Chromatography and titration labs buy microlitre syringes from us, but reading a 25 µL dose off a glass scale depends on the operator's eye. We want a hand-held digital syringe: a gastight glass syringe in a holder that measures the plunger's movement and shows the volume.

1. Capacity is 25 µL, shown in steps of 0.01 µL. Delivered volume is within 1 % of full scale after calibration.
2. The fluid path holds 68.9 bar.
3. The user changes the needle by hand. It pierces septa, enters ports that guide 0.72 mm needles, and has 51 mm of free length.
4. No more than 2.5 µL stays in needle and syringe after a full dispense.
5. Samples are water, ethanol, acetone and similar solvents at 10 to 80 °C, each below its boiling point. The holder stays at room temperature and is wiped with ethanol.
6. The glass syringe comes out of the holder without tools for washing. Later volumes will use the same holder; their glass tube runs from 6.6 to 7.8 mm outside diameter.
7. With the plunger home, the whole fits in 240 x 40 x 50 mm, needle included, and weighs under 140 g.
8. Filling and dispensing take no more than 5 N without back pressure, and the plunger stays where it is left. A 10 N sideways knock on the drawn plunger does no harm.
9. The user can set a repeat dose anywhere from 2 to 20 µL, and can feed slowly with one thumb for titration.
10. One battery of a common type lasts 1,000 hours of use and is changed without tools.
11. We expect to sell 2,000 a year. This is a premium instrument: accuracy and feel come before cost, but not at any price.

We have a machine shop and an assembly room. Around us are moulders, rubber and sheet-metal firms, foundries, platers, a scientific glassblower, spring makers, printing bureaus and an electronics assembler.

The designer's answer:

**Turning 25 µL into a stroke**

The bore sets almost everything else. A short, wide bore gives a stout plunger but a coarse reading: with a 30 mm stroke, 0.01 µL is only 0.012 mm. A 100 mm stroke reads more finely but adds 40 mm to the barrel, and the instrument grows to about 252 mm, past the 240 mm limit. I take 60 mm. A 0.73 mm bore has 0.419 mm² of area, so 60 mm gives 25.1 µL and 0.01 µL is 0.024 mm. The controller corrects for each barrel's true bore.

At 68.9 bar the plunger sees 6.89 MPa x 0.419 mm² = 2.9 N, plus about 1 N of tip friction.

**Keeping the hand off a 0.7 mm rod**

The rod is 0.7 mm hard-drawn stainless wire. Fully drawn, about 72 mm stands free. With both ends held in line it buckles at 4π²EI/L² = 17 N, and at about 9 N if one end can turn. The usual axial load is safe. Side load is not: 10 N on the end of a bare rod gives 720 N mm on a section modulus of 0.034 mm³, far beyond any steel.

So in use the hand never holds the rod. The knob sits on a carrier that is pinned to a flat stainless slide, 2 x 12 mm, that runs below the barrel in two acetal bearings. The same 10 N at the end of the knob acts 102 mm beyond the rear bearing and puts 1,025 / 8 = 128 MPa in the slide, against a yield of about 205 MPa for soft 304.

The rod's 7.4 mm button sits in a four-fingered acetal collet, which the knob draws into a cone of 18° half angle by an M3 bolt. Loosening the knob frees the plunger.

**A seal at each end of the glass**

The barrel is borosilicate capillary, 7.7 mm outside. The plunger carries a closed PTFE cap with two 0.76 mm lands in the 0.73 mm bore. A lapped steel plunger would need every rod matched to its barrel, and PTFE also keeps the rod out of the sample.

At the needle, a PTFE ferrule is squeezed between a collar and the ground glass face, inside a steel hub. The hub is glued to the outside of the glass, so no adhesive meets the sample. The nut pulls with roughly 100 N at 100 N mm, and 68.9 bar on the 2.45 mm ferrule adds 32 N. Over 89 mm² of glue that is 1.5 MPa.

A hard push against a blocked needle can put 38 MPa on the glass with the plunger fully drawn, and more as the free rod gets shorter. Bare glass that splits can cut the hand. A clear FEP sleeve, 0.2 mm thick, is therefore shrunk on the barrel from hub to flange. It bears acetone and stays on in the wash. At 38 MPa, 25 µL of acetone stores about 23 N mm. Half drawn, the rod has 42 mm free and bears 50 N; if the glass stands the 117 MPa that this gives, 12.5 µL stores about 110 N mm. Stretching 10 mm of the sleeve to twice its girth takes about 50 mm³ x 12 MPa = 600 N mm.

**What the needle keeps back**

A 0.41 mm bore over the needle's 61 mm would hold 8 µL. Thick-walled 0.7 x 0.2 mm tube holds 1.9 µL. Its tail runs into the barrel's bore to 0.3 mm before the plunger. That gap and the clearance round the tail add about 0.3 µL.

**Reading the slide**

An encoder on a thumbwheel would be simple, but a friction wheel slips. An optical head with a 5 mA lamp would empty a 600 mAh cell in 120 hours. I use a capacitive scale: copper couplers on a strip glued to the slide, read by electrodes on the back of the circuit board across a 0.4 mm gap. One step of 0.01 µL is 1/212 of the 5.08 mm pitch. A bronze wiper earths the slide.

The bearings' height decides how honest the reading is. With 0.04 mm of play over 34.5 mm, the slide can tilt through 0.0023 rad from one extreme to the other; at the plunger, 17.5 mm higher, that is 0.04 mm unread. The slots are therefore broached to fit the ground slide.

**Stops, slow feed and drag**

- Zero is set by a ring threaded on the carrier, which lands on the body. If the ring is backed off, a rib stops the slide 0.2 mm past zero, inside the 0.3 mm gap to the needle.
- For repeat doses, a lead screw of 1.2 mm pitch carries a stop block: 0.5 µL a turn. Holding a button lets a light spring swing the block's blade into the path of the slide's dog. A clamp on the slide would be simpler, but has to be reset by eye.
- For titration, the thumb rolls a wheel whose rubber tyre is squeezed 0.3 mm against the slide's lower edge. A screw feed would be finer, but would have to be disengaged for every fill.
- A rubber tube presses an acetal pad on the slide and holds the plunger where it is left. A slotted screw sets the drag.

**Holding glass that varies by 1.2 mm**

A rigid clip cannot grip both 6.6 and 7.8 mm. The front clip pivots behind the barrel, and a torsion spring of 37 N mm presses it down at a lever of 6.6 mm, with about 6 N. At the rear, a pocket centres the flange, a wire spring pushes it against a shoulder, and a hinged clamp lined with foam closes over the barrel under a latch. Clip and clamp open by hand. Later barrels wear the same sleeve as this one, so cradles, clip and clamp are sized for the 0.4 mm that it adds to the glass.

**Making 2,000 a year**

- The curved shells, carrier, collet, clip, clamp, latch, knob and bearings are injection moulded. The shells have 2 mm walls in ABS, with draft and side cores; most of the sliding and springing pieces are acetal. Milled aluminium shells would weigh about 2.6 times as much and take long machining for the same curves.
- Hub, nut, collar, button and nose ring are turned in 303, with thread reliefs and chamfers. Ferrule and tip are turned in PTFE.
- The slide is laser cut, then ground on its running edges. Contacts are cut from bronze strip and formed.
- The glassblower forms the barrel's flange and mouths. The sealing face and hub pilot are then ground true to the bore.
- Bought: CR2450 cell, LCD module, tact switches, pins, screws, threaded insert, square nut, O-rings, retainer and FEP shrink tube.

**Order of assembly**

The base takes the repeat stop, brake and thumbwheel, then the slide with its scale and bearings, then the board, keyed and glued. The cover, with window, display and keys, closes over them and is held by three screws from below. The sleeve is shrunk on the barrel before the hub is glued, so that the heat reaches neither glue nor seals. The assembled syringe is laid in, then clip, clamp and latch are pinned in place. The carrier, with knob and ring, is pinned to the slide. Cell, tray and the plug of the service port go in last, and the instrument is calibrated by weighing water.

**Check against the brief**

1. Volume: 25.1 µL nominal; the display step is 0.01 µL. Bearing play can hide 0.04 mm, or 0.017 µL, so the last digit is finer than the mechanics. The 1 % is to be tested by weighing.
2. 68.9 bar: met in the rod, which bears 3.9 N and buckles at 9 N or more. Not shown in the glass: the barrel's bore sees about 7 MPa, all that is usually allowed for borosilicate in lasting tension, so barrels have to be proof-tested. The glass mouth also bears the ferrule's squeeze, about 100 N / 4.3 mm² = 23 MPa; its stress has to be worked out and the nut's torque limited to suit. The mouth, the glue joint, at 1.5 MPa, and the tightness are to be tested, warm and after washing in acetone. A hard push against a blocked needle can still bend the rod. Even fully drawn, the rod first bears 17 N; less 1 N of friction, that puts 16 / 0.419 = 38 MPa on the glass, over five times its working pressure, and a split barrel could cut the user. The FEP sleeve lies between the splinters and the hand; that none pierces it is to be tested by bursting sleeved barrels.
3. Needle: size and change by hand are met, with 0.7 mm diameter, 51 mm free and a knurled nut. The round flange lets the barrel turn in the holder, so the syringe is taken out for the change. Piercing is to be tested: a push above the wire spring's 6 N can move the barrel back by up to 0.5 mm, which closes the 0.3 mm gap to a plunger at zero. The cover's ribs behind the flange must stand closer to it than that gap.
4. Retained volume: about 2.2 µL at the nominal bore, so met if the needle tube is ordered with a bore of 0.21 mm at most; 0.22 mm would keep 2.6 µL.
5. Solvents: met for the wetted glass, PTFE and stainless. Sealing from 10 to 80 °C is to be tested. Acetone attacks the ABS holder, so the syringe is rinsed outside it. Wiping with ethanol isn't shown to be harmless: the ABS shells and polycarbonate window are to be tested for stress cracks, above all round pins and screws.
6. Removal without tools: met. Barrel range: to be tested. A 6.6 mm barrel lies about 0.5 mm low at the front, tilts by 0.4° and hardly touches the foam, so the clamp's pad must be made thicker.
7. Size: met, 212 x 34 x 45 mm. Mass: specified at 120 g, to be confirmed by weighing.
8. Force: estimated at 3 to 4 N, to be tested along with the brake's hold. Side knock: met in the slide at 128 MPa, but it takes a set at about 16 N; the moulded seats are to be tested.
9. Repeat dose: met; filling against the block gives from under 2 to 23 µL. The lead screw has 0.1 mm of end play, so the stop should always be approached from the same side. Slow feed: provided by the thumbwheel; its grip is to be tested.
10. Battery: changed with a fingernail, so met. For 1,000 hours, 600 mAh allows 0.6 mA; the draw is to be tested.
11. Cost at 2,000 a year: not costed; moulds, parts and assembly have to be priced before release.

design.py (build123d, millimetres) builds the pieces and their assembly, and ends with product, the parts list, where each made piece names the folder of its shop programs. Its other words: bodies: what moves as one, the first standing still; joins: how the copies of a body hold; joints: a tree, each at 0 in the pose drawn; stops: copies that meet at the end of a range; couples: gears, screws, belts and cables; followers: pushed along until they touch; springs: their two ends; cables: drawn only; order: each copy with the way it comes from, and how far; show: about six seconds of the product at work; stands: false if it is held, hung or bolted down; yearly: how many are made in a year; spec: the ratings, loads, sizes and flows of such a product. Part 1 of 2:

FILE: design.py
"""Digital gastight microlitre syringe, 25 uL: a glass syringe in a hand-held holder that reads its stroke."""
from functools import cache
from math import cos, hypot, radians, sin, tan

from build123d import *


# Syringe
AXIS = 36.5  # height of barrel, carrier and knob
STROKE, OVERTRAVEL, DIVISIONS = 60, 1, 100
BORE = 0.73  # 25 uL in 60 mm
BARREL_D, FLANGE_D, FLANGE_T, FLANGE_ROOT = 7.7, 13, 2.2, 0.5
GUARD_D = BARREL_D + 0.4  # over the clear sleeve that keeps splinters from the hand
ZERO_X, FLANGE_X = -1, 75.5
TAIL_L, TAIL_GAP, MOUTH_D, MOUTH_L = 4, 0.3, 1.8, 0.9
NEEDLE_D, NEEDLE_BORE, NEEDLE_FREE, BEVEL = 0.7, 0.2, 51, 12
HUB_X, HUB_D, HUB_L, HUB_WALL, HUB_NOSE = -6, 8.6, 4.8, 1, 2.7
HUB_BORE, HUB_PILOT, HUB_SOCKET = 2.45, 7.5, 7.54
NUT_X, NUT_D, NUT_L, NUT_WALL, NUT_HOLE = -11.3, 7.4, 4.8, 0.6, 2.4
NUT_THREAD, NUT_PITCH, RELIEF, TAP_ROOM = 5, 0.5, 0.9, 0.8
NEEDLE_X = NUT_X - NEEDLE_FREE
NEEDLE_L = ZERO_X - TAIL_GAP - NEEDLE_X
KNURL_TEETH, KNURL_ROWS, KNURL_STEP, KNURL_DEPTH = 20, 7, 0.55, 0.15
FERRULE_D, FERRULE_L, FERRULE_HOLE = 2.44, 2.54, NEEDLE_D
COLLAR_D, COLLAR_L, COLLAR_HOLE, COLLAR_HEAD_D, COLLAR_HEAD_L = 2.4, 3.2, 0.75, 3.8, 1
TIP_D, TIP_WAIST, TIP_LAND, TIP_L, TIP_HOLE, TIP_FLOOR = 0.76, 0.7, 0.3, 2.4, 0.45, 0.5
ROD_D, STUB_L, WAIST_D, WAIST_L, WAISTS = 0.7, TIP_L - TIP_FLOOR, 0.35, 0.4, (0.4, 1.1)
BUTTON_X, BUTTON_D, BUTTON_T, STEM_D, STEM_L = 90, 7.4, 2.5, 1.8, 4
ROD_L = BUTTON_X - ZERO_X - TIP_FLOOR

# Shells: outlines along x, as (x, value)
LENGTH, WALL, SPLIT, DECK = 115, 2, 23, 31.2
FACE_Y, FACE_Z, FACE_LEAN, APRON = -11, 32, 15.5, 5
DRAFT, RIB_DRAFT, RIB = tan(radians(1)), tan(radians(0.6)), 1.4
SEAM_GAP, LIP = 0.35, 1.5
TOP = [(-4, 31.5), (48, 31.5), (60, 32.8), (68, 35.2), (77, 38), (85, 39.9), (94, 40.7), (101, 40.5), (108, 39.4), (119, 35.6)]
CROWN = [(-4, 0.2), (40, 0.2), (62, 1.8), (78, 1.8), (95, 1.2), (119, 0.8)]
BACK = [(-4, 8), (40, 8), (52, 8.8), (61, 10.3), (69, 11.9), (77, 12.9), (88, 13), (103, 13), (110, 14.8), (119, 15)]
BELLY = [(-4, 0), (68, 0), (73.5, 0.5), (78.5, 3.2), (84, 5.9), (93, 7.4), (104, 5.6), (110, 2.6), (119, -3)]
SEAM = [(-4, 10.3), (50, 10.3), (62, 10.9), (70, 12.4), (78, 15.2), (85, 18.6), (91, SPLIT), (96, 27.5)]
SCOOP = [(91, -13.6), (98, -11.9), (105, -10.2), (110, -10.7), (114.5, -13.3), (119, -17)]
BELLY_R, BACK_R, EDGE_R, CHANNEL_R, RELIEF_R = 10, 5.5, 0.6, 6.7, 7
CRADLES, CRADLE_TOP = (9, 63, FLANGE_X - RIB), 34.9
POCKET_R = FLANGE_D / 2 + 0.1  # the flange's pocket keeps a 6.6 barrel in line with the collet
WINDOW_X, WINDOW_Z, WINDOW_W, WINDOW_H, PANE, CUT_PLAY = 47, 22.2, 30, 11.2, 1, 0.4
KEYS, SET_KEY = [(69.3, 26), (80, 26)], (69.3, 18.6)
ALL_KEYS = [*KEYS, SET_KEY]
KEY_D, KEY_FLANGE, KEY_PROUD, DISH_D = 4.4, 5.8, 1.3, 6.6
KEY_TRAVEL, KEY_SQUEEZE = 0.2, 0.05  # the switch holds the rubber key's flange shut on its pad
DISPLAY_W, DISPLAY_TOP = 32, 27.7
SCREWS, BOSS_L = [(35.5, -5.6, 5), (96, -5.7, 11.5), (88, 5.5, 11)], 10  # x, y and seat of the head
PORT_X, PORT_Y, PORT_L, PORT_W = 48, -5, 14, 5.4

# Front clip: it rocks about a pin behind the barrel, and a torsion spring presses its saddle on any barrel from 6.6 to 7.8
HOOKS, HOOK_T, HOOK_TOP, HOOK_BACK, HOOK_DEPTH = (18.5, 27), 1.8, 41.6, 8.6, 2.5
SADDLE_LEAN, SADDLE_W, SADDLE_T = 25, 2.8, 1
CLIP_Y, CLIP_Z, CLIP_SWING, CLIP_PIN_L, LUG_R, LUG_W = 5.9, 33.6, 25, 16, 2, 2.6
PADDLE_LEAN, PADDLE, PADDLE_T = 37, (4.5, 10), 1.5
TORSION_WIRE, TORSION_R, TORSION_TURNS, TORSION_PITCH, TORSION_LEGS, TORSION_FREE = 0.8, 1.9, 6, 0.85, (6, 6.5), 45  # 37 N mm as it sits
CLIP_X, TORSION_WRAP = (sum(HOOKS) + HOOK_T) / 2, 360 * TORSION_TURNS + 180 - PADDLE_LEAN
TORSION_X = CLIP_X + TORSION_PITCH * TORSION_WRAP / 720

# Rear clamp, latch and flange spring
PIN, PIN_HOLE, PIN_EYE = 1.5, 1.48, 1.65  # the grooves of the carrier's and the lead screw's pins are left out
ROLL_PIN, ROLL_HOLE, ROLL_EYE = 2, 1.98, 2.1  # coiled spring pins, drawn solid at their fitted size
HINGE_X, HINGE_Z, HINGE_PIN_L, KNUCKLE_R, KNUCKLE_Y, CLAMP_SWING = 39.5, 29.2, 8, 2.2, (4.2, 6.6), 97  # the pin runs at both ends in the cover
RAIL_Y, RAIL_Z, RAIL_TOP = (4.3, 8.1), 31.7, 34.6
ARCH_X, ARCH_R, ARCH_FOOT, WING_X = (62.5, 75.2), 6.1, 35, 58
ARCH_BORE, CEILING, FOAM_L, FOAM_W, FOAM_FREE = 9.8, 5.1, 10, 2.6, 1.8  # foam under the arch presses the barrel, and springs the clamp free of the latch
FOAM_T = CEILING - GUARD_D / 2  # cut from sheet of the free thickness, and drawn as the sleeved barrel squeezes it
CATCH_X, CATCH_Z = 77.85, 37.2
LATCH_X, LATCH_Y, LATCH_Z, LATCH_W, LATCH_FLOOR, LATCH_SWING = 77.3, 9.9, 32.4, 3, 30.2, 20
LATCH_RIBS, LATCH_END, LATCH_SPRING_X = [(0.55, 6), (3, 7.3), (5.8, 8.2), (8.6, 8.7)], 90, 84
WELL_Z, LATCH_COIL_D, LATCH_COIL_WIRE, LATCH_COIL_FITTED, LATCH_COIL_FREE = 26.2, 3.4, 0.5, 9.2, 11.2
WIRE_D, WIRE_R, WIRE_PRELOAD, WIRE_X, WIRE_Y, WIRE_Z = 0.8, 1.6, 0.3, 92.5, 7.75, 41.6
WIRE_FREE, WIRE_NOTCH = 6, 1.9  # the knees spring so many degrees more open than they sit, and hold the flange with 6 N
WIRE_TAIL, WIRE_HOLE, WIRE_PINCH = 7.5, 0.85, 0.3  # the tails are sprung apart to enter their holes, and clip the cover between them
WIRE_HALF = [(WIRE_X, WIRE_Y - WIRE_PINCH, WIRE_Z - WIRE_TAIL), (WIRE_X, WIRE_Y - WIRE_PINCH, WIRE_Z), (81, 5.3, WIRE_Z - 0.5),
             (FLANGE_X + FLANGE_T + WIRE_D / 2 - WIRE_PRELOAD, 3.5, 31.6)]
WIRE = WIRE_HALF + [(x, -y, z) for x, y, z in WIRE_HALF[::-1]]

# Slide, carrier, collet and knob
SLIDE_X, SLIDE_Z, SLIDE_L, SLIDE_H, SLIDE_T, DOG_L, DOG_H = 10.5, 13, 118.8, 12, 2, 2.5, 2.1
SCALE_L, SCALE_W, SCALE_T, SCALE_PITCH = 112, 8, 0.8, 5.08
ARM_PINS = [(127, 17.4), (127, 22.3)]
BEARINGS, BEARING_T, BEARING_TOP, BEARING_BACK, KEYWAY_Y = (SLIDE_X + DOG_L + STROKE + OVERTRAVEL, 105.5), 3, 27.4, 7.5, 4.7
GUIDE_PLAY, SIDE_PLAY, KEYWAY_DEPTH = 0.04, 0.15, 1.5
OVERRUN = 0.2  # with the ring backed off, the cover stops the slide before the plunger meets the needle
CARRIER_X, TUBE_L, TUBE_R, ARM_T, ARM_R, ARM_DROP, WEB_T = 131.5, 34, 5.9, 6.5, 6.1, 19.7, 6
RING_THREAD, RING_PITCH, THREAD_L, RING_D, RING_L, FLUTES = 13, 0.75, 11.5, 16, 3.5, 8
RING_X = LENGTH - 0.1
LOCK_X, LOCK_Y, LOCK_D, LOCK_L = 114.3, 5.95, 1.5, 10  # a rubber cord let into the thread keeps the ring's setting
NOSE_D, NOSE_L, SPIGOT_D, SPIGOT_L, NOSE_BORE = 11.6, 3.5, 9.9, 3, 8.7  # the spigot is knurled
COLLET_X, COLLET_R, COLLET_HEAD, COLLET_CONE, COLLET_L, SLIT, SLIT_L, SQUARE = 89.5, 4.75, 4, 18, 20, 1.2, 14, 5.4
KNOB_D, KNOB_L, NECK_D, NECK_L, PILOT_D, PILOT_L, CAP_D, CAP_T = 16, 18.5, 12, 7.5, 8.4, 2.5, 13.4, 1.5
WHEEL_X, WHEEL_Z, WHEEL_D, WHEEL_W, AXLE, CHEEK_Y = 116, 7.75, 12.8, 5, 1.5, 4.3  # the rim is knurled
TYRE_BORE, TYRE_CORD = 8, 1.5  # an O-ring in the wheel's groove, squeezed against the slide's edge
TYRE_SEAT, RIM_GAP = (4.05, 0.8), (4.75, 1.4)  # radius and half width of the groove's two steps

# Repeat stop and brake
LEAD_X, LEAD_Y, LEAD_Z, LEAD_L, LEAD_D, LEAD_PITCH, LEAD_THREAD = 5.2, 2, 7.8, 78.8, 4, 1.2, 68  # a coarse rolled thread that locks itself, 0.5 uL a turn
DIAL_X, DIAL_D, DIAL_L, DIAL_PLAY = 80, 9.2, 4, 0.05  # pressed on a knurl of the lead screw; its slot takes the thrust both ways
GRIP_X, GRIP_CORD, GRIP_SEAT = 78.1, 1, 5.65  # an O-ring on the lead screw rubs in its seat and keeps the dial's setting
BLOCK_X, BLOCK_L, BLADE, HUB_R, BAIL_SWING, BAIL_L, LUG_T = 33.5, 7, (3, 5.5), 2.8, 20, 70.2, 1.6
STOP_X, STOP_Y, STOP_Z, STOP_STEM, STOP_D, STOP_L, STOP_TRAVEL = 5.7, 3.7, 14.4, 3, 4.4, 3, 2.45
GUIDE_Y = (7, 10.1)  # floor and rim of the cup that guides the button's head; its stem runs in the wall
RETAINER_D, RETAINER_GROOVE, RETAINER_T = 6, 2.3, 0.6  # DIN 6799
STOP_HEAD = GUIDE_Y[0] + STOP_TRAVEL - STOP_Y
COIL_D, COIL_WIRE, COIL_FITTED, COIL_FREE = 4.3, 0.5, 7.1, 9.2
BAIL_COIL_Z, BAIL_COIL_D, BAIL_COIL_WIRE, BAIL_COIL_FITTED, BAIL_COIL_FREE = 3.6, 2.2, 0.2, 4.4, 7.6
SEAT_Y, BAIL_X = STOP_Y - COIL_FITTED, LEAD_X - LUG_T - 0.1
BRAKE_X, BRAKE_Z, BRAKE_Y, BRAKE_NUT, BRAKE_SCREW_L, BRAKE_GAP = 96, 19, 10.88, 5.5, 6, 1.6
PAD_T, RUBBER_D, RUBBER_BORE, RUBBER_L = 2, 5, 3, 3.8  # a rubber tube between two pads; the screw bears on the outer one
BRAKE_HEAD_Y = BRAKE_Y + WALL + BRAKE_GAP

# Electronics
BOARD_X, BOARD_Y, BOARD_Z, BOARD_L, BOARD_H, BOARD_T = 8.5, -2.2, 10.6, 80.5, 17.7, 1
DATUM_X, DATUM_W, DATUM_H, LEAD_PLUG = 86.5, 1.5, 1.8, (56, 16.5)  # a notch under the reading head keys the board to the base, where it is glued
CELL_X, CELL_Y, CELL_Z, CELL_D, CELL_T, TRAY_R, BARB_Z = 17.5, -4.5, 16, 24.5, 5, 13.3, 7.5  # IEC CR2450
STRIP, SWITCH_H = 0.2, 2.5
MINUS_AT, MINUS_W, MINUS_LEGS, MINUS_BENDS = (CELL_X, 12.6), 6, (2, 10, 1.5), (7.5, -25)
PLUS_AT, PLUS_W, PLUS_FOOT, PLUS_ARM, PLUS_RIM = (24.5, CELL_Z + CELL_D / 2 - 0.25), 3.5, 3.5, 8, (2.6, 5.6)
WIPER_AT, WIPER_W, WIPER_LEGS, WIPER_BENDS = (86.8, 24.35), 1.2, (2, 5.8, 1.2), (10, -25)  # it earths the slide
MINUS_FREE, PLUS_FREE, WIPER_FREE = 3, 6, 4  # degrees that the contacts spring further than they sit
LEG_W, LEG_L, LEG_HOLE = 0.8, 1.3, 1.3
LEG_HOLES = [(PLUS_AT[0] + PLUS_W / 2, PLUS_AT[1] - PLUS_FOOT - 0.55), (MINUS_AT[0], MINUS_AT[1] - 0.55), (WIPER_AT[0] + 0.55, WIPER_AT[1])]

TURNED = {  # half sections as (r, z)
    "hub": [(HUB_BORE / 2, -HUB_NOSE), (NUT_THREAD / 2 - 0.3, -HUB_NOSE), (NUT_THREAD / 2, 0.3 - HUB_NOSE), (NUT_THREAD / 2, -RELIEF), (2.15, -RELIEF), (2.15, 0),
            (HUB_D / 2 - 0.3, 0), (HUB_D / 2, 0.3), (HUB_D / 2, HUB_L), (HUB_SOCKET / 2, HUB_L), (HUB_SOCKET / 2, HUB_WALL), (HUB_BORE / 2, HUB_WALL)],
    "nut": [(NUT_HOLE / 2, 0), (NUT_D / 2 - 0.3, 0), (NUT_D / 2, 0.3), (NUT_D / 2, NUT_L - 0.3), (NUT_D / 2 - 0.3, NUT_L), (NUT_THREAD / 2, NUT_L), (NUT_THREAD / 2, NUT_WALL + TAP_ROOM),
            ((NUT_THREAD - NUT_PITCH) / 2, NUT_WALL + TAP_ROOM), ((NUT_THREAD - NUT_PITCH) / 2, NUT_WALL), (NUT_HOLE / 2, NUT_WALL)],
    "collar": [(COLLAR_HOLE / 2, COLLAR_L), (COLLAR_D / 2, COLLAR_L), (COLLAR_D / 2, COLLAR_HEAD_L), (COLLAR_HEAD_D / 2, COLLAR_HEAD_L), (COLLAR_HEAD_D / 2, 0), (COLLAR_HOLE / 2, 0)],
    "ferrule": [(FERRULE_HOLE / 2, 0.7), ((MOUTH_D - (MOUTH_D - BORE) * 0.7 / MOUTH_L) / 2, 0.7), (MOUTH_D / 2, 0), (FERRULE_D / 2, 0), (FERRULE_D / 2, -FERRULE_L), (FERRULE_HOLE / 2, -FERRULE_L)],
    "tip": [(0, 0), (TIP_WAIST / 2, 0), (TIP_D / 2, 0.1), (TIP_D / 2, 0.1 + TIP_LAND), (TIP_WAIST / 2, 0.2 + TIP_LAND), (TIP_WAIST / 2, TIP_L - 0.2 - TIP_LAND),
            (TIP_D / 2, TIP_L - 0.1 - TIP_LAND), (TIP_D / 2, TIP_L - 0.1), (TIP_WAIST / 2, TIP_L), (TIP_HOLE / 2, TIP_L), (TIP_HOLE / 2, TIP_FLOOR), (0, TIP_FLOOR)],
    "rod": [(0, 0), (TIP_HOLE / 2 - 0.04, 0), (TIP_HOLE / 2, 0.1),
            *[(d / 2, z + dz) for z in WAISTS for d, dz in ((TIP_HOLE, 0), (WAIST_D, 0), (WAIST_D, WAIST_L), (TIP_HOLE, WAIST_L))], (TIP_HOLE / 2, STUB_L), (ROD_D / 2, STUB_L), (ROD_D / 2, ROD_L), (0, ROD_L)],
    "button": [(ROD_D / 2, -STEM_L), (STEM_D / 2, -STEM_L), (STEM_D / 2, 0), (BUTTON_D / 2 - 0.2, 0), (BUTTON_D / 2, 0.2), (BUTTON_D / 2, BUTTON_T),
               (0, BUTTON_T), (0, 0), (ROD_D / 2, 0)],
    "nose": [(COLLET_R - 0.5 * tan(radians(COLLET_CONE)), 0), (NOSE_D / 2 - 0.3, 0), (NOSE_D / 2, 0.3), (NOSE_D / 2, NOSE_L), (SPIGOT_D / 2 + 0.03, NOSE_L),
             (SPIGOT_D / 2 + 0.03, NOSE_L + SPIGOT_L), (NOSE_BORE / 2, NOSE_L + SPIGOT_L), (NOSE_BORE / 2, (COLLET_R - NOSE_BORE / 2) / tan(radians(COLLET_CONE)) - 0.5)],
    "stop": [(0, -1.8), (STOP_STEM / 2 - 0.3, -1.8), (STOP_STEM / 2, -1.5), (STOP_STEM / 2, -0.05), (RETAINER_GROOVE / 2, -0.05), (RETAINER_GROOVE / 2, RETAINER_T),
             (STOP_STEM / 2, RETAINER_T), (STOP_STEM / 2, STOP_HEAD), (STOP_D / 2, STOP_HEAD), (STOP_D / 2, STOP_HEAD + STOP_L - 0.5), (STOP_D / 2 - 0.5, STOP_HEAD + STOP_L), (0, STOP_HEAD + STOP_L)],
    "wheel": [(r, side * z) for side in (1, -1)
              for r, z in [(AXLE / 2, WHEEL_W / 2), (WHEEL_D / 2, WHEEL_W / 2), (WHEEL_D / 2, RIM_GAP[1]), RIM_GAP, (RIM_GAP[0], TYRE_SEAT[1]), TYRE_SEAT][::side]],
}
FACE_SLOPE = tan(radians(FACE_LEAN))


def face_y(z, inward=0):
    """Where the sloping display face lies at height z."""
    return FACE_Y - FACE_SLOPE * (FACE_Z - z) + inward * hypot(1, FACE_SLOPE)


def curve(table, x, inward=0):
    """A smooth outline through the table that never overshoots it, moved square to itself by inward."""
    rates = [(v1 - v0) / (x1 - x0) for (x0, v0), (x1, v1) in zip(table, table[1:])]
    slopes = [rates[0], *(2 * p * q / (p + q) if p * q > 0 else 0 for p, q in zip(rates, rates[1:])), rates[-1]]
    k = sum(x > row[0] for row in table[1:-1])
    (x0, v0), (x1, v1) = table[k:k + 2]
    t = (x - x0) / (x1 - x0)
    value = v0 + (v1 - v0) * t * t * (3 - 2 * t) + (x1 - x0) * t * (1 - t) * ((1 - t) * slopes[k] - t * slopes[k + 1])
    return value + inward * hypot(1, slopes[k] + t * (slopes[k + 1] - slopes[k]))


def box(x0, x1, y0, y1, z0, z1):
    return Solid.make_box(x1 - x0, y1 - y0, z1 - z0, Plane((x0, y0, z0)))


def rib(x0, x1, y0, y1, root, tip):
    """A rib or pocket of these sizes at its tip, with draft toward its root."""
    ring = lambda g, z: Wire.make_polygon([(x0 - g, y0 - g, z), (x1 + g, y0 - g, z), (x1 + g, y1 + g, z), (x0 - g, y1 + g, z)])
    return Solid.make_loft([ring(0, tip), ring(RIB_DRAFT * abs(root - tip), root)], True)


def peg(d, root, tip, draft=0.0):
    """A round boss or hole of diameter d at its tip."""
    way = Vector(tip) - Vector(root)
    plane = Plane(root, z_dir=way)
    return Solid.make_cone(d / 2 + draft * way.length, d / 2, way.length, plane) if draft else Solid.make_cylinder(d / 2, way.length, plane)


def trough(r, x0, x1, mouth):
    """A U about the syringe's axis, which opens with draft up or down to the height mouth."""
    w, crest = r + DRAFT * abs(mouth - AXIS), AXIS - r if mouth > AXIS else AXIS + r
    sides = Wire.make_polygon([(x0, r, AXIS), (x0, w, mouth), (x0, -w, mouth), (x0, -r, AXIS)], close=False)
    return Solid.extrude(Face(Wire([*sides.edges(), Edge.make_three_point_arc((x0, -r, AXIS), (x0, 0, crest), (x0, r, AXIS))])), (x1 - x0, 0, 0))


def revolved(section):
    with BuildPart() as part:
        with BuildSketch(Plane.XZ):
            Polygon(*section, align=None)
        revolve(axis=Axis.Z)
    return part.part


def sleeve(d, bore, length):
    return revolved([(bore / 2, 0), (d / 2, 0), (d / 2, length), (bore / 2, length)])


def disc(d, length):
    return sleeve(d, 0, length)


STATIONS = [-3 + 5 * k for k in range(25)]
FACE_PLANE = Plane((WINDOW_X, face_y(WINDOW_Z), WINDOW_Z), (1, 0, 0), (0, -1, FACE_SLOPE))


@cache
def cover_body(w=0):
    """The solid form of the cover, w under its skin: sloping face, crowned top and finger scoop."""
    sections, scoop = [], []
    for x in STATIONS:
        top, back = curve(TOP, x, -w), curve(BACK, x, -w)
        front, rear = Vector(x, face_y(top, w), top), Vector(x, back - DRAFT * (top - SPLIT), top)
        sides = Wire.make_polygon([front, (x, face_y(5, w), 5), (x, back + DRAFT * (SPLIT - 5), 5), rear], close=False)
        outline = Face(Wire([*sides.edges(), Edge.make_three_point_arc(rear, (front + rear) / 2 + (0, 0, curve(CROWN, x)), front)]))
        sections.append(outline.fillet_2d(max(1.1 - w, 0.4), [v for v in outline.vertices() if v.Z > SPLIT]).outer_wire())
    for x in range(88, 120, 2):
        y = curve([(88, -15.2), *SCOOP], x, w)
        scoop.append(Wire.make_polygon([(x, -25, 3), (x, y - 20 * DRAFT, 3), (x, y + 22 * DRAFT, 45), (x, -25, 45)]))
    with BuildPart() as body:
        with BuildSketch(Plane.XZ):
            Polygon((w - 0.1, 0), (LENGTH - w + SPLIT * DRAFT, 0), (LENGTH - w - SPLIT * DRAFT, 2 * SPLIT), (w + 0.4, 2 * SPLIT), align=None)
        extrude(amount=25, both=True)
        add(Solid.make_loft(sections), mode=Mode.INTERSECT)
        add(Solid.make_loft(scoop), mode=Mode.SUBTRACT)
        if not w:
            fillet(body.faces().sort_by(Axis.X)[0].edges().sort_by(Axis.Z)[1:], EDGE_R)
    return body.part


@cache
def base_body(w=0):
    """The solid form of the base, w under its skin: round belly, waist and heel."""
    plan, sections = [(x, face_y(z)) for x, z in SEAM[:-2]] + SCOOP, []
    for x in range(-3, 119, 3):
        seam, low, front, back = min(curve(SEAM, min(x, 91)), SPLIT), curve(BELLY, x, w), curve(plan, x, w), curve(BACK, x, -w)
        outline = Face(Wire.make_polygon([(x, front + DRAFT * (seam - low), low), (x, back - DRAFT * (SPLIT - low), low), (x, back + DRAFT * (27 - SPLIT), 27),
                                          (x, front - DRAFT * (27 - seam), 27)]))
        for side, radius in ((0, BELLY_R), (-1, BACK_R)):
            outline = outline.fillet_2d(radius - w, [outline.vertices().group_by(Axis.Z)[0].sort_by(Axis.Y)[side]])
        sections.append(outline.outer_wire())
    with BuildPart() as body:
        with BuildSketch(Plane.XZ):
            with BuildLine():
                nose = Line((w + 0.1, 28), (w + 0.3, 12))
                heel = Line((LENGTH - w + 0.1, 28), (LENGTH - w - 0.1, 20))
                Line(nose @ 0, heel @ 0)
                Line(TangentArc(nose @ 1, (w + 3.2, -3), tangent=nose % 1) @ 1, TangentArc(heel @ 1, (107.5 - w, -3), tangent=heel % 1) @ 1)
            make_face()
        extrude(amount=25, both=True)
        add(Solid.make_loft(sections), mode=Mode.INTERSECT)
        if not w:
            fillet([edge for edge in body.edges().filter_by_position(Axis.X, -1, 4) if edge.length < 20], EDGE_R)
    return body.part


@cache
def above_seam(d):
    """All that lies more than d on the cover's side of the stepped seam."""
    with BuildPart() as zone:
        with BuildSketch(Plane.XZ):
            with BuildLine():
                seam = Spline(*[(x, curve(SEAM, x) + d) for x in range(-4, 97, 4)])
                Polyline(seam @ 1, (96, 60), (-40, 60), (-40, (seam @ 0).Y), seam @ 0)
            make_face()
        extrude(amount=50)
        split(bisect_by=FACE_PLANE.offset(d - APRON))
        add(box(-40, 160, -50, 50, SPLIT + d, 80))
    return zone.part


def top_cuts(w=0):
    """Deck, slot for the clamp's arch, and pockets for its knuckle, the latch and the latch's spring, grown by w."""
    well, thin = LATCH_COIL_D / 2 + 0.15 + 0.7 * w, 0.7 * w
    return [rib(-5, FLANGE_X + w, -4.6 - w, 25, 50, DECK - w), rib(ARCH_X[0] - 0.3 - w, FLANGE_X + w, -ARCH_R - 0.2 - w, 0, 50, DECK - w),
            rib(HINGE_X - 6.2 - thin, HINGE_X + 4 + thin, KNUCKLE_Y[0] - 0.1 - thin, KNUCKLE_Y[1] + 0.1 + thin, DECK + 1, HINGE_Z - KNUCKLE_R - 0.25 - thin),
            rib(FLANGE_X - 1 - w, LATCH_END + w, LATCH_Y - LATCH_W / 2 - 0.1 - w, LATCH_Y + LATCH_W / 2 + 0.1 + w, 50, LATCH_FLOOR - w),
            rib(LATCH_SPRING_X - well, LATCH_SPRING_X + well + 0.4, LATCH_Y - well, LATCH_Y + well, 50, WELL_Z - thin), rib(70, LATCH_END + w, LATCH_Y, 25, 50, 34.5)]


def key_seat(z):
    """The y of the pad against which a key's flange rests."""
    return round(face_y(z + KEY_FLANGE / 2, WALL) + 0.1, 1)


def bearing_slot(x):
    return rib(x - 0.05, x + BEARING_T + 0.05, BOARD_Y - 0.05, BEARING_BACK + 0.05, 30, LEAD_Z)


def u_notch(d, start, end, mouth):
    """A half-round seat of diameter d from start to end, which opens with draft up to the height mouth."""
    plane = Plane(start, z_dir=Vector(end) - Vector(start), x_dir=(0, 0, 1))
    high, r = mouth - start[2], d / 2
    sides = Wire.make_polygon([(0, r), (high, r + DRAFT * high), (high, -r - DRAFT * high), (0, -r)], close=False)
    return Solid.extrude(plane * Face(Wire([*sides.edges(), Edge.make_three_point_arc((0, -r), (-r, 0), (0, r))])), Vector(end) - Vector(start))


def heel_opening():
    return rib(110.5, 120, -CHEEK_Y, CHEEK_Y, 30, WHEEL_Z + 2.6)


def wheel_slot():
    return rib(WHEEL_X - WHEEL_D / 2 - 0.6, 120, -WHEEL_W / 2 - 0.2, WHEEL_W / 2 + 0.2, -1, WHEEL_Z + 3)


def dial_slot():
    return rib(DIAL_X - DIAL_PLAY, DIAL_X + DIAL_L + DIAL_PLAY, LEAD_Y - DIAL_D / 2 - 0.3, LEAD_Y + DIAL_D / 2 + 0.3, BOARD_Z, 3)


def tray_opening():
    """Wider in the middle, where the cell's cap stands proud of the tray."""
    return [rib(CELL_X - half, CELL_X + half, CELL_Y - CELL_T - 1.1, CELL_Y + y, -1, BARB_Z + 0.5) for half, y in ((TRAY_R + 0.1, -0.1), (CELL_D / 2 - 0.5, 0.5))]


def face_holes():
    """The window's opening and its rebate, and the holes for the keys."""
    left, right, low, high = WINDOW_X - WINDOW_W / 2, WINDOW_X + WINDOW_W / 2, WINDOW_Z - WINDOW_H / 2, WINDOW_Z + WINDOW_H / 2
    return [box(left + 0.8, right - 0.8, -20, -8, low + 0.7, high - 1), box(left, right, -20, -8, low, high).split(FACE_PLANE.offset(-PANE - 0.1)),
            *[peg(KEY_D + 0.3, (x, -20, z), (x, -8, z)) for x, z in ALL_KEYS]]


def pin_holes():
    """For the pins of clamp, latch and clip."""
    return [peg(ROLL_EYE, (HINGE_X, -0.1, HINGE_Z), (HINGE_X, 20, HINGE_Z)), peg(PIN_HOLE, (LATCH_X, 4, LATCH_Z), (LATCH_X, 20, LATCH_Z)),
            peg(ROLL_EYE, (-20, CLIP_Y, CLIP_Z), (CLIP_X + CLIP_PIN_L / 2 + 0.5, CLIP_Y, CLIP_Z))]


@cache
def moulded_cover():
    near, far, back = BOARD_Y - BOARD_T, BOARD_Y, FLANGE_X + FLANGE_T + 0.4
    with BuildPart() as room:
        add(cover_body(WALL))
        add([*top_cuts(WALL), trough(CHANNEL_R + 1.6, FLANGE_X - 1.6, 120, 50), box(-5, 120, -20, 0, 32.3, 50), box(-5, 120, 0, 20, 38, 50),
             rib(LATCH_END, WIRE_X + 1.5, 0, 20, 50, WIRE_Z - WIRE_TAIL - 1.5)], mode=Mode.SUBTRACT)
    with BuildPart() as cover:
        add(cover_body() & above_seam(SEAM_GAP))
        add([room.part, cover_body(WALL / 2 - 0.05) - above_seam(LIP + 0.1)], mode=Mode.SUBTRACT)
        # Inside: key pads, screw bosses, combs for the board, ribs that place the display, press on the bearings, hold the brake and stop the slide
        add([rib(x - 3.5, x + 3.5, -18, key_seat(z) - 0.05, z + 4, z - 3.3) & cover_body(1.3) for x, z in ALL_KEYS])
        add([peg(4.4, (x, y, curve(TOP, x) - 1.5), (x, y, z + BOSS_L), RIB_DRAFT) & cover_body(1.3) for x, y, z in SCREWS])
        with BuildSketch(Plane.YZ, mode=Mode.PRIVATE) as slot:
            Polygon((near - 0.5, 26.4), (far + 0.4, 26.4), (far, 27.1), (far, BOARD_Z + BOARD_H + 0.15), (near - 0.1, BOARD_Z + BOARD_H + 0.15), (near - 0.1, 27.1), align=None)
        add([rib(x, x + RIB, near - 1, far + 1, DECK, 26.5) - Solid.extrude(slot.sketch.face(), (LENGTH, 0, 0)) for x in (11, 60)])
        add([rib(x - 0.6, x + 0.6, -18, -9.4, DECK, z) & cover_body(1.3) for x, z in ((WINDOW_X - DISPLAY_W / 2 - 0.8, 23), (WINDOW_X, DISPLAY_TOP), (WINDOW_X + DISPLAY_W / 2 + 0.8, 23))])
        add([rib(x - 1, x + BEARING_T + 1, KEYWAY_Y - RIB / 2, KEYWAY_Y + RIB / 2, DECK + 1, BEARING_TOP - KEYWAY_DEPTH - 0.03) for x in BEARINGS])
        add(rib(BRAKE_X - RIB / 2, BRAKE_X + RIB / 2, 1.5, 8.6, 39, BRAKE_Z + BRAKE_NUT / 2 + 0.15) & cover_body(1.3))
        add(rib(1.4, SLIDE_X - OVERRUN, -RIB / 2, RIB / 2, DECK, SLIDE_Z + SLIDE_H - 0.35 - 2.5) - box(0, WALL + 0.5, -2, 2, 0, SPLIT + LIP + 0.1))
        # Bosses under the deck for the clamp's pin and the leg of the clip's spring
        add([rib(HINGE_X - 2, HINGE_X + 2, -1.1, KNUCKLE_Y[0] - 0.5, DECK, HINGE_Z - 2), peg(3, (TORSION_X, CLIP_Y - TORSION_R, DECK), (TORSION_X, CLIP_Y - TORSION_R, 26), RIB_DRAFT)])
        # On top: cradles, lugs for the clip, pip for the latch spring, channel for the carrier, the flange's pocket and the ribs behind it
        add(top_cuts(), mode=Mode.SUBTRACT)
        add([rib(x, x + RIB, -4.4 if x < ARCH_X[0] else -ARCH_R - 0.4, 4.4, DECK - 1, CRADLE_TOP if x < ARCH_X[0] else ARCH_FOOT - 0.4) for x in CRADLES])
        for x in (HOOKS[0] - 0.15 - LUG_W, HOOKS[1] + HOOK_T + 0.15):
            add([box(x, x + LUG_W, CLIP_Y - LUG_R, CLIP_Y + LUG_R - 0.15, DECK - 1, CLIP_Z),
                 peg(2 * LUG_R, (x, CLIP_Y, CLIP_Z), (x + LUG_W, CLIP_Y, CLIP_Z)) & box(0, 50, 0, CLIP_Y + LUG_R - 0.15, DECK, 40)])
        add(peg(2.2, (LATCH_SPRING_X, LATCH_Y, WELL_Z - 1), (LATCH_SPRING_X, LATCH_Y, WELL_Z + 1.5)))
        add([peg(GUARD_D, (0, 0, AXIS), (80, 0, AXIS)), peg(BARREL_D, (FLANGE_X + 0.1, 0, AXIS), (FLANGE_X - FLANGE_ROOT - 0.1, 0, AXIS), 1),
             trough(POCKET_R, 70, 120, 50) & rib(FLANGE_X, 130, -20, 20, 50, AXIS - CHANNEL_R - 1), trough(CHANNEL_R, back, 120, 50), trough(RELIEF_R, 112.5, 120, 50)], mode=Mode.SUBTRACT)
        add([rib(back + 0.1, back + 1.3, *sides, 31.5, AXIS - 0.5) for sides in ((-7.2, -5.3), (5.3, 7.2))])
        add([rib(WIRE_X - 1.3, WIRE_X + 0.7, -WIRE_Y - 1.5, WIRE_Y + 0.9, 45, WIRE_Z - WIRE_NOTCH), rib(79, 81.3, -7.8, 0, 45, AXIS + 0.8),
             box(110, 120, -2.2, 2.2, 20, SLIDE_Z + SLIDE_H + 0.4)], mode=Mode.SUBTRACT)
        # Holes: window, keys, dish, pins, screws
        dish = Plane((KEYS[1][0], face_y(KEYS[1][1]), KEYS[1][1]), z_dir=FACE_PLANE.z_dir)
        add([*face_holes(), Solid.make_cone(DISH_D / 2 - 1.5, DISH_D / 2 + 0.5, 2, dish.offset(-1.5))], mode=Mode.SUBTRACT)
        add(pin_holes(), mode=Mode.SUBTRACT)
        add([peg(1.6, (x, y, z + BOSS_L), (x, y, z + BOSS_L + 7), DRAFT) for x, y, z in SCREWS], mode=Mode.SUBTRACT)
    return cover.part


def make_cover():
    with BuildPart() as cover:
        add(moulded_cover())
        add([peg(WIRE_HOLE, (WIRE_X, y, WIRE_Z), (WIRE_X, y, WIRE_Z - WIRE_TAIL - 0.3)) for y in (-WIRE_Y, WIRE_Y)], mode=Mode.SUBTRACT)
        add(peg(WIRE_HOLE, (TORSION_X, CLIP_Y - TORSION_R, CLIP_Z), (TORSION_X, CLIP_Y - TORSION_R, CLIP_Z - TORSION_LEGS[0] - 0.3)), mode=Mode.SUBTRACT)
    return cover.part


@cache
def make_base():
    near, far, half = BOARD_Y - BOARD_T, BOARD_Y, BRAKE_NUT / 2 + 0.15
    with BuildPart() as inside:
        # Screw bosses, combs for the board, ledges for the tray's barbs, pad behind the nail notch
        add([peg(d, (x, y, 0), (x, y, z + high), DRAFT) for x, y, z in SCREWS for d, high in ((7, WALL), (4.4, BOSS_L))])
        add([rib(x0, x1, near - 1, y, 0, BOARD_Z + 2) for x0, x1, y in ((BOARD_X, BOARD_X + RIB, far + 1), (60, 60 + RIB, far - 0.2), (DATUM_X - 1.5, DATUM_X + 2, far + 1))])
        add(box(BOARD_X - 1, BOARD_X + BOARD_L, near - 0.15, far, BOARD_Z, BOARD_Z + 2.5), mode=Mode.SUBTRACT)
        add(box(DATUM_X - DATUM_W / 2 + 0.03, DATUM_X + DATUM_W / 2 - 0.03, near - 0.5, far + 0.5, BOARD_Z - 1, BOARD_Z + DATUM_H - 0.5))
        add([rib(x, x + 2.5, CELL_Y - CELL_T - 1, CELL_Y, 0, BARB_Z) for x in (CELL_X - TRAY_R - 2.5, CELL_X + TRAY_R)])
        add(box(CELL_X - 6.5, CELL_X + 6.5, -16, CELL_Y - CELL_T - 1, 0, 4.3))
        # Bearing seats; a cross wall backs the front one, which stops the stroke, and seats the lead screw's O-ring
        add([rib(x + dx, x + dx + RIB, 5.3, 14, 0, 21) for x in BEARINGS for dx in (-RIB, BEARING_T)])
        add([rib(x + 0.2, x + 0.2 + RIB, far - 2, 14, 0, BOARD_Z - 0.3) for x in BEARINGS])
        add(rib(BEARINGS[0] + BEARING_T, DIAL_X + 0.2, far - 2, 14, 0, BOARD_Z - 0.3))
        add([bearing_slot(x) for x in BEARINGS], mode=Mode.SUBTRACT)
        # Lead screw: front boss, thrust rib; seats of the stop's two springs
        add([rib(1, LEAD_X - LUG_T - 0.25, LEAD_Y - 2, LEAD_Y + 2, 0, LEAD_Z + 2.5), rib(LEAD_X + LEAD_L - 0.2, LEAD_X + LEAD_L + 1.8, LEAD_Y - 2.5, LEAD_Y + 2.5, 0, LEAD_Z + 2.5)])
        add(rib(1, BOARD_X - 0.35, CELL_Y + 0.1, SEAT_Y + 0.8, 0, STOP_Z + COIL_D / 2 + 0.2))
        add([rib(STOP_X - BAIL_COIL_D / 2 - 0.05, STOP_X + BAIL_COIL_D / 2 + 0.05, SEAT_Y, -1, 20, BAIL_COIL_Z - BAIL_COIL_D / 2 - 0.05),
             rib(STOP_X - COIL_D / 2 - 0.1, BOARD_X - 0.2, SEAT_Y, -1, 20, STOP_Z - COIL_D / 2 + 0.25)], mode=Mode.SUBTRACT)
        # Square recess of the brake
        add([rib(x, x + RIB, 1.4, 14, 0, BRAKE_Z + half) for x in (BRAKE_X - half - RIB - 0.05, BRAKE_X + half + 0.05)])
        add(rib(BRAKE_X - RIB / 2, BRAKE_X + RIB / 2, 1.4, 14, 0, BRAKE_Z - half))
        add(base_body(1.4), mode=Mode.INTERSECT)
    with BuildPart() as base:
        add(base_body() - above_seam(0))
        add((cover_body(WALL / 2 + 0.05) & above_seam(-0.5)) - above_seam(LIP))
        add(rib(WHEEL_X - 6, WHEEL_X + 3, 0.1 - CHEEK_Y, CHEEK_Y - 0.1, WHEEL_Z + 2.6, WHEEL_Z - 2.8))  # cheeks for the thumbwheel
        add(peg(STOP_D + 2, (STOP_X, 6.5, STOP_Z), (STOP_X, GUIDE_Y[1], STOP_Z), DRAFT))  # guide for the stop button
        add(base_body(WALL), mode=Mode.SUBTRACT)
        add(inside.part)
        # Heel: way for the slide, slot and axle notches for the thumbwheel
        add([heel_opening(), wheel_slot(), box(WHEEL_X - AXLE / 2 - 0.1, WHEEL_X + AXLE / 2 + 0.1, -5, 5, WHEEL_Z, 12),
             peg(AXLE + 0.2, (WHEEL_X, -5, WHEEL_Z + 0.05), (WHEEL_X, 5, WHEEL_Z + 0.05))], mode=Mode.SUBTRACT)
        # Floor: cell tray with its rebate and nail notch, service port, dial, screws
        add([*tray_opening(), box(CELL_X - CELL_D / 2, CELL_X + CELL_D / 2, CELL_Y - 1, CELL_Y + 1.1, -1, 1), box(CELL_X - 5, CELL_X + 5, -16, CELL_Y - CELL_T, -1, 2.8)], mode=Mode.SUBTRACT)
        with BuildSketch(Plane.YZ.offset(CELL_X)):  # a chamfer leads the cell out
            Polygon((CELL_Y, WALL - 1), (CELL_Y + 1.2, WALL + 0.2), (CELL_Y, WALL + 0.2), align=None)
        extrude(amount=CELL_D / 2 - 5, both=True, mode=Mode.SUBTRACT)
        add([box(PORT_X - PORT_L / 2 - g, PORT_X + PORT_L / 2 + g, PORT_Y - PORT_W / 2 - g, PORT_Y + PORT_W / 2 + g, -1, z) for g, z in ((0, 3), (1.2, 1))], mode=Mode.SUBTRACT)
        add(dial_slot(), mode=Mode.SUBTRACT)
        add([peg(d, (x, y, low), (x, y, high), RIB_DRAFT) for x, y, z in SCREWS for d, low, high in ((4.6, -1, z), (2.4, z, z + BOSS_L))], mode=Mode.SUBTRACT)
        # Walls: lead screw's pin, journal and O-ring, stop button, brake screw
        add(peg(PIN_HOLE, (-1, LEAD_Y, LEAD_Z), (LEAD_X, LEAD_Y, LEAD_Z)), mode=Mode.SUBTRACT)
        add([u_notch(d, (x0, LEAD_Y, LEAD_Z), (x1, LEAD_Y, LEAD_Z), 12)
             for d, x0, x1 in ((LEAD_D + 0.15, BEARINGS[0] - 1, DIAL_X + 1), (GRIP_SEAT, BEARINGS[0] + BEARING_T - 0.5, GRIP_X + 0.7))], mode=Mode.SUBTRACT)
        add([peg(d + 0.2, (x, y, z), (x, 16, z)) for d, x, y, z in ((STOP_STEM, STOP_X, 5, STOP_Z), (STOP_D, STOP_X, GUIDE_Y[0], STOP_Z), (3, BRAKE_X, 10, BRAKE_Z))], mode=Mode.SUBTRACT)
    return base.part


def make_window():
    with BuildPart() as window:
        Box(WINDOW_W - CUT_PLAY, WINDOW_H - 0.3, PANE, align=(Align.CENTER, Align.CENTER, Align.MIN))
    return window.part


def on_saddle(along, out):
    """A place (y, z) from the clip's pin, by its way along the saddle and out from the barrel."""
    return tuple(Vector(along, GUARD_D / 2 + out).rotate(Axis.Z, -SADDLE_LEAN) + Vector(-CLIP_Y, AXIS - CLIP_Z))[:2]


def on_paddle(along, out):
    """Likewise, by its way down the paddle and out from the face that the spring presses."""
    return tuple(Vector(TORSION_R + TORSION_WIRE / 2 + out, -along).rotate(Axis.Z, PADDLE_LEAN))[:2]


def swung(y, z):
    """Where a point of the open clip lies when it is shut."""
    return tuple(Vector(y, z).rotate(Axis.Z, CLIP_SWING))[:2]


def make_clip():
    """About its pin. Two hooks carry the dished saddle and, behind the body, the paddle that opens it. With no barrel in, their toes land on the deck."""
    top, back, deck, wall = HOOK_TOP - CLIP_Z, HOOK_BACK - CLIP_Y, DECK - CLIP_Z, BACK[0][1] - CLIP_Y
    tip, heel, gap = on_saddle(-1, 0), on_saddle(SADDLE_W - 1, 0), HOOKS[1] - HOOKS[0] - HOOK_T
    with BuildPart() as clip:
        with BuildSketch(Plane.YZ) as hook:
            Polygon(tip, heel, (back - HOOK_DEPTH, heel[1] - 0.1), (back - HOOK_DEPTH, 2.4), (-1.4, 1.55), (-2.8, -1.8), (0, -2.1), swung(0.6, deck + 0.15), swung(wall + 0.1, deck + 0.15),
                    swung(wall, -9), on_paddle(PADDLE[1], 0), on_paddle(PADDLE[1], PADDLE_T), on_paddle(PADDLE[0], PADDLE_T), (back, 0.5), (back, top), (tip[0] + 0.3, top), align=None)
            fillet(hook.vertices().sort_by_distance((back, top))[0], 3.8)
            fillet(hook.vertices().sort_by_distance((back - HOOK_DEPTH, heel[1]))[0], 1.2)
        extrude(amount=gap / 2 + HOOK_T, both=True)
        with BuildSketch(Plane.YZ):
            Polygon(heel, on_saddle(SADDLE_W - 1, 5), (20, 10), on_paddle(PADDLE[0], PADDLE_T + 1), on_paddle(PADDLE[0], 0), on_paddle(PADDLE[1] + 1, 0), (-10, -15), (-10, 3), align=None)
        extrude(amount=gap / 2, both=True, mode=Mode.SUBTRACT)
        add(peg(16, (0, *on_saddle(-3, SADDLE_T + 8)), (0, *on_saddle(SADDLE_W, SADDLE_T + 8))) & box(-gap / 2, gap / 2, -10, 10, 0, 20), mode=Mode.SUBTRACT)
        add(peg(ROLL_HOLE, (-10, 0, 0), (10, 0, 0)), mode=Mode.SUBTRACT)
    return clip.part


def make_clip_spring():
    """Along z, with its first leg toward -y. That leg stands in the deck, and the other lies under the paddle; opening the clip winds it tighter."""
    with BuildPart() as spring:
        with BuildLine() as path:
            coil = Helix(TORSION_PITCH, TORSION_PITCH * TORSION_WRAP / 360, TORSION_R)
            first = Line((TORSION_R, -TORSION_LEGS[0]), coil @ 0)
            Line(coil @ 1, coil @ 1 + Vector(0, TORSION_LEGS[1]).rotate(Axis.Z, TORSION_WRAP))
        with BuildSketch(Plane(first @ 0, z_dir=first % 0)):
            Circle(TORSION_WIRE / 2)
        sweep(path=path.wire(), is_frenet=True)
    return spring.part


@cache
def make_clamp():
    """One arm behind the barrel: a knuckle that is tight on its long pin, the arch, a wing with a heel and a tab to lift it by, and a tongue for the latch."""
    r, high, swing = KNUCKLE_R, RAIL_TOP - HINGE_Z, radians(CLAMP_SWING)
    shoulder = HINGE_X + (DECK - HINGE_Z - high * cos(swing)) / sin(swing)  # it lands on the deck when the clamp is open
    with BuildPart() as clamp:
        with BuildSketch(Plane.XZ):
            Polygon((HINGE_X - 0.65 * r, HINGE_Z + 0.75 * r), (HINGE_X + r, HINGE_Z), (HINGE_X + r + 1.8, RAIL_Z), (shoulder + 2, RAIL_TOP), (shoulder, RAIL_TOP), align=None)
        add(extrude(amount=10, both=True, mode=Mode.PRIVATE) & rib(0, 50, RAIL_Y[0], KNUCKLE_Y[1] - 0.06, HINGE_Z, RAIL_TOP))
        add([peg(2 * r, (HINGE_X, KNUCKLE_Y[0], HINGE_Z), (HINGE_X, KNUCKLE_Y[1], HINGE_Z)), rib(shoulder, WING_X + 3.5, *RAIL_Y, RAIL_Z, RAIL_TOP)])
        add(peg(ROLL_HOLE, (HINGE_X, 0, HINGE_Z), (HINGE_X, 9, HINGE_Z)), mode=Mode.SUBTRACT)
        add(cover_body() & rib(WING_X, ARCH_X[1] - 0.2, 4.8, 20, RAIL_Z, 45))
        # The heel lands on the deck, so that the foam can't roll the clamp about the latch
        add([box(ARCH_X[1] - 3.5, ARCH_X[1] - 1, 11.2, 12.1, DECK + 0.1, RAIL_Z + 0.5), rib(ARCH_X[1] - 5, ARCH_X[1] - 0.8, 10.5, 14.1, RAIL_Z, RAIL_Z + 1.2)])
        add(trough(ARCH_R, 50, 80, 33) & rib(ARCH_X[0] + 0.15, ARCH_X[1] - 0.2, -10, 10, RAIL_Z, 45))
        with BuildSketch(Plane.XZ.offset(-LATCH_Y)):
            Polygon((ARCH_X[1] - 1, CATCH_Z - 2.1), (CATCH_X - 1.6, CATCH_Z - 2.1), (CATCH_X, CATCH_Z - 0.5), (CATCH_X, CATCH_Z), (ARCH_X[1] - 1, CATCH_Z), align=None)
        extrude(amount=LATCH_W / 2 - 0.1, both=True)
        add([trough(ARCH_BORE / 2 - 0.05, ARCH_X[0], 80, 30), box(ARCH_X[0] - 0.2, 80, -10, 4.7, 30, ARCH_FOOT), cover_body(1.5) & rib(WING_X + 4, ARCH_X[1] - 1.8, 6.3, 20, 30, 45),
             box((sum(ARCH_X) - FOAM_L) / 2 - 0.2, (sum(ARCH_X) + FOAM_L) / 2 + 0.2, -FOAM_W / 2 - 0.1, FOAM_W / 2 + 0.1, AXIS, AXIS + CEILING)], mode=Mode.SUBTRACT)
    return clamp.part


def make_clamp_pad():
    with BuildPart() as pad:
        Box(FOAM_L, FOAM_W, FOAM_T, align=(Align.CENTER, Align.CENTER, Align.MIN))
    return pad.part

def make_latch():
    """About its pivot. The toe rests on the pocket's floor; pressing the ribs draws the nose off the clamp's tongue."""
    floor, nose, roof, spring = LATCH_FLOOR - LATCH_Z, CATCH_Z - LATCH_Z, WELL_Z + LATCH_COIL_FITTED - LATCH_Z, LATCH_SPRING_X - LATCH_X
    heel = (floor + 4.7 * sin(radians(LATCH_SWING))) / cos(radians(LATCH_SWING))
    with BuildPart() as latch:
        with BuildSketch(Plane.XZ):
            Polygon((-1.8, floor), (-0.2, floor), (4.7, heel), (4.7, roof), (9.7, roof), (9.7, 8.7), (5.8, 8.4), (3, 7.4), (-0.5, 5.9), (-0.5, nose), (0.85, nose),
                    (0.85, 2.4), (-1.8, 1.8), align=None)
            with Locations(*LATCH_RIBS):
                Circle(1.15)
            Circle(PIN_EYE / 2, mode=Mode.SUBTRACT)
        extrude(amount=LATCH_W / 2, both=True)
        add(peg(2.2, (spring, 0, roof), (spring, 0, roof - 0.8)))
    return latch.part


def make_flange_spring():
    with BuildPart() as spring:
        with BuildLine() as path:
            FilletPolyline(*WIRE, radius=WIRE_R)
        with BuildSketch(Plane(WIRE[0])):
            Circle(WIRE_D / 2)
        sweep(path=path.wire())
    return spring.part


def make_return_spring():
    return sleeve(COIL_D, COIL_D - 2 * COIL_WIRE, COIL_FITTED)


def make_latch_spring():
    return sleeve(LATCH_COIL_D, LATCH_COIL_D - 2 * LATCH_COIL_WIRE, LATCH_COIL_FITTED)


def make_bail_spring():
    return sleeve(BAIL_COIL_D, BAIL_COIL_D - 2 * BAIL_COIL_WIRE, BAIL_COIL_FITTED)


def make_barrel():
    """Along z from the zero mark. Ticks at each 0.25 uL, longer at each fifth and tenth."""
    r, flange = BARREL_D / 2, FLANGE_X - ZERO_X
    with BuildPart() as barrel:
        with BuildSketch(Plane.XZ) as section:
            Polygon((MOUTH_D / 2, -TAIL_L), (HUB_PILOT / 2, -TAIL_L), (HUB_PILOT / 2, -0.15), (r, -0.15), (r, flange), (FLANGE_D / 2, flange), (FLANGE_D / 2, flange + FLANGE_T),
                    (MOUTH_D / 2, flange + FLANGE_T), (BORE / 2, flange), (BORE / 2, MOUTH_L - TAIL_L), align=None)
            fillet(section.vertices().group_by(Axis.X)[-1], 0.9)
            fillet(section.vertices().sort_by_distance((r, flange))[0], FLANGE_ROOT)
        revolve(axis=Axis.Z)
        for every, sweep_angle in ((1, 70), (5, 100), (10, 140)):  # they are fired enamel, drawn as shallow grooves
            with BuildSketch(Plane.XZ.rotated((0, 0, -70 - sweep_angle))):
                with Locations(*[(r, STROKE * k / DIVISIONS) for k in range(0, DIVISIONS + 1, every)]):
                    Rectangle(0.2, 0.15)
            revolve(axis=Axis.Z, revolution_arc=sweep_angle, mode=Mode.SUBTRACT)
    return barrel.part


def make_hub():
    return revolved(TURNED["hub"])


def make_needle_nut():
    """With a diamond knurl."""
    r, a = NUT_D / 2, KNURL_STEP - 0.05
    pit = Solid.make_loft([Wire.make_polygon([(r, -a, 0), (r, 0, -a), (r, a, 0), (r, 0, a)]), Vertex(r - KNURL_DEPTH, 0, 0)], True)
    with BuildPart() as nut:
        add(revolved(TURNED["nut"]))
        add([Pos(0, 0, NUT_L / 2 + KNURL_STEP * (row - KNURL_ROWS // 2)) * Rot(0, 0, 360 / KNURL_TEETH * (k + row / 2)) * pit
             for row in range(KNURL_ROWS) for k in range(KNURL_TEETH)], mode=Mode.SUBTRACT)
    return nut.part


def make_needle():
    with BuildPart() as needle:
        with BuildSketch(Plane.YZ):
            Circle(NEEDLE_D / 2)
            Circle(NEEDLE_BORE / 2, mode=Mode.SUBTRACT)
        extrude(amount=NEEDLE_L)
        split(bisect_by=Plane((0, 0, -NEEDLE_D / 2), z_dir=(sin(radians(BEVEL)), 0, -cos(radians(BEVEL)))))
    return needle.part


def make_needle_collar():
    return revolved(TURNED["collar"])


def make_ferrule():
    """From the face that lies on the glass; its nose fills the cone."""
    return revolved(TURNED["ferrule"])


def make_plunger_rod():
    return revolved(TURNED["rod"])


def make_plunger_tip():
    return revolved(TURNED["tip"])


def make_plunger_button():
    return revolved(TURNED["button"])


def make_slide():
    """The dog under its inner end meets the repeat stop, and the front bearing at full stroke."""
    with BuildPart() as slide:
        with BuildSketch():
            Polygon((0, -DOG_H), (DOG_L, -DOG_H), (DOG_L, 0), (SLIDE_L, 0), (SLIDE_L, SLIDE_H), (0, SLIDE_H), align=None)
            with Locations(*[(x - SLIDE_X, z - SLIDE_Z) for x, z in ARM_PINS]):
                Circle(PIN / 2, mode=Mode.SUBTRACT)
        extrude(amount=SLIDE_T)
    return slide.part


def make_scale():
    with BuildPart() as strip:
        Box(SCALE_L, SCALE_W, SCALE_T, align=Align.MIN)
    return strip.part


def make_bearing(play=GUIDE_PLAY):
    """A C round the slide; its foot caps the lead screw's journal and its head takes the cover's rib."""
    with BuildPart() as bearing:
        with BuildSketch():
            with Locations((BOARD_Y, LEAD_Z)):
                Rectangle(BEARING_BACK - BOARD_Y, BEARING_TOP - LEAD_Z, align=Align.MIN)
            with Locations((0, SLIDE_Z + SLIDE_H / 2)):
                Rectangle(SLIDE_T + SIDE_PLAY, SLIDE_H + play, mode=Mode.SUBTRACT)
                Rectangle(6, SCALE_W + 0.6, align=(Align.MAX, Align.CENTER), mode=Mode.SUBTRACT)
            with Locations((LEAD_Y, LEAD_Z)):
                Circle((LEAD_D + SIDE_PLAY) / 2, mode=Mode.SUBTRACT)
            with Locations((KEYWAY_Y, BEARING_TOP)):
                Rectangle(RIB + 0.05, 2 * KEYWAY_DEPTH, mode=Mode.SUBTRACT)
                RegularPolygon(RIB / 2 + 0.5, 4, mode=Mode.SUBTRACT)
        extrude(amount=BEARING_T)
    return bearing.part
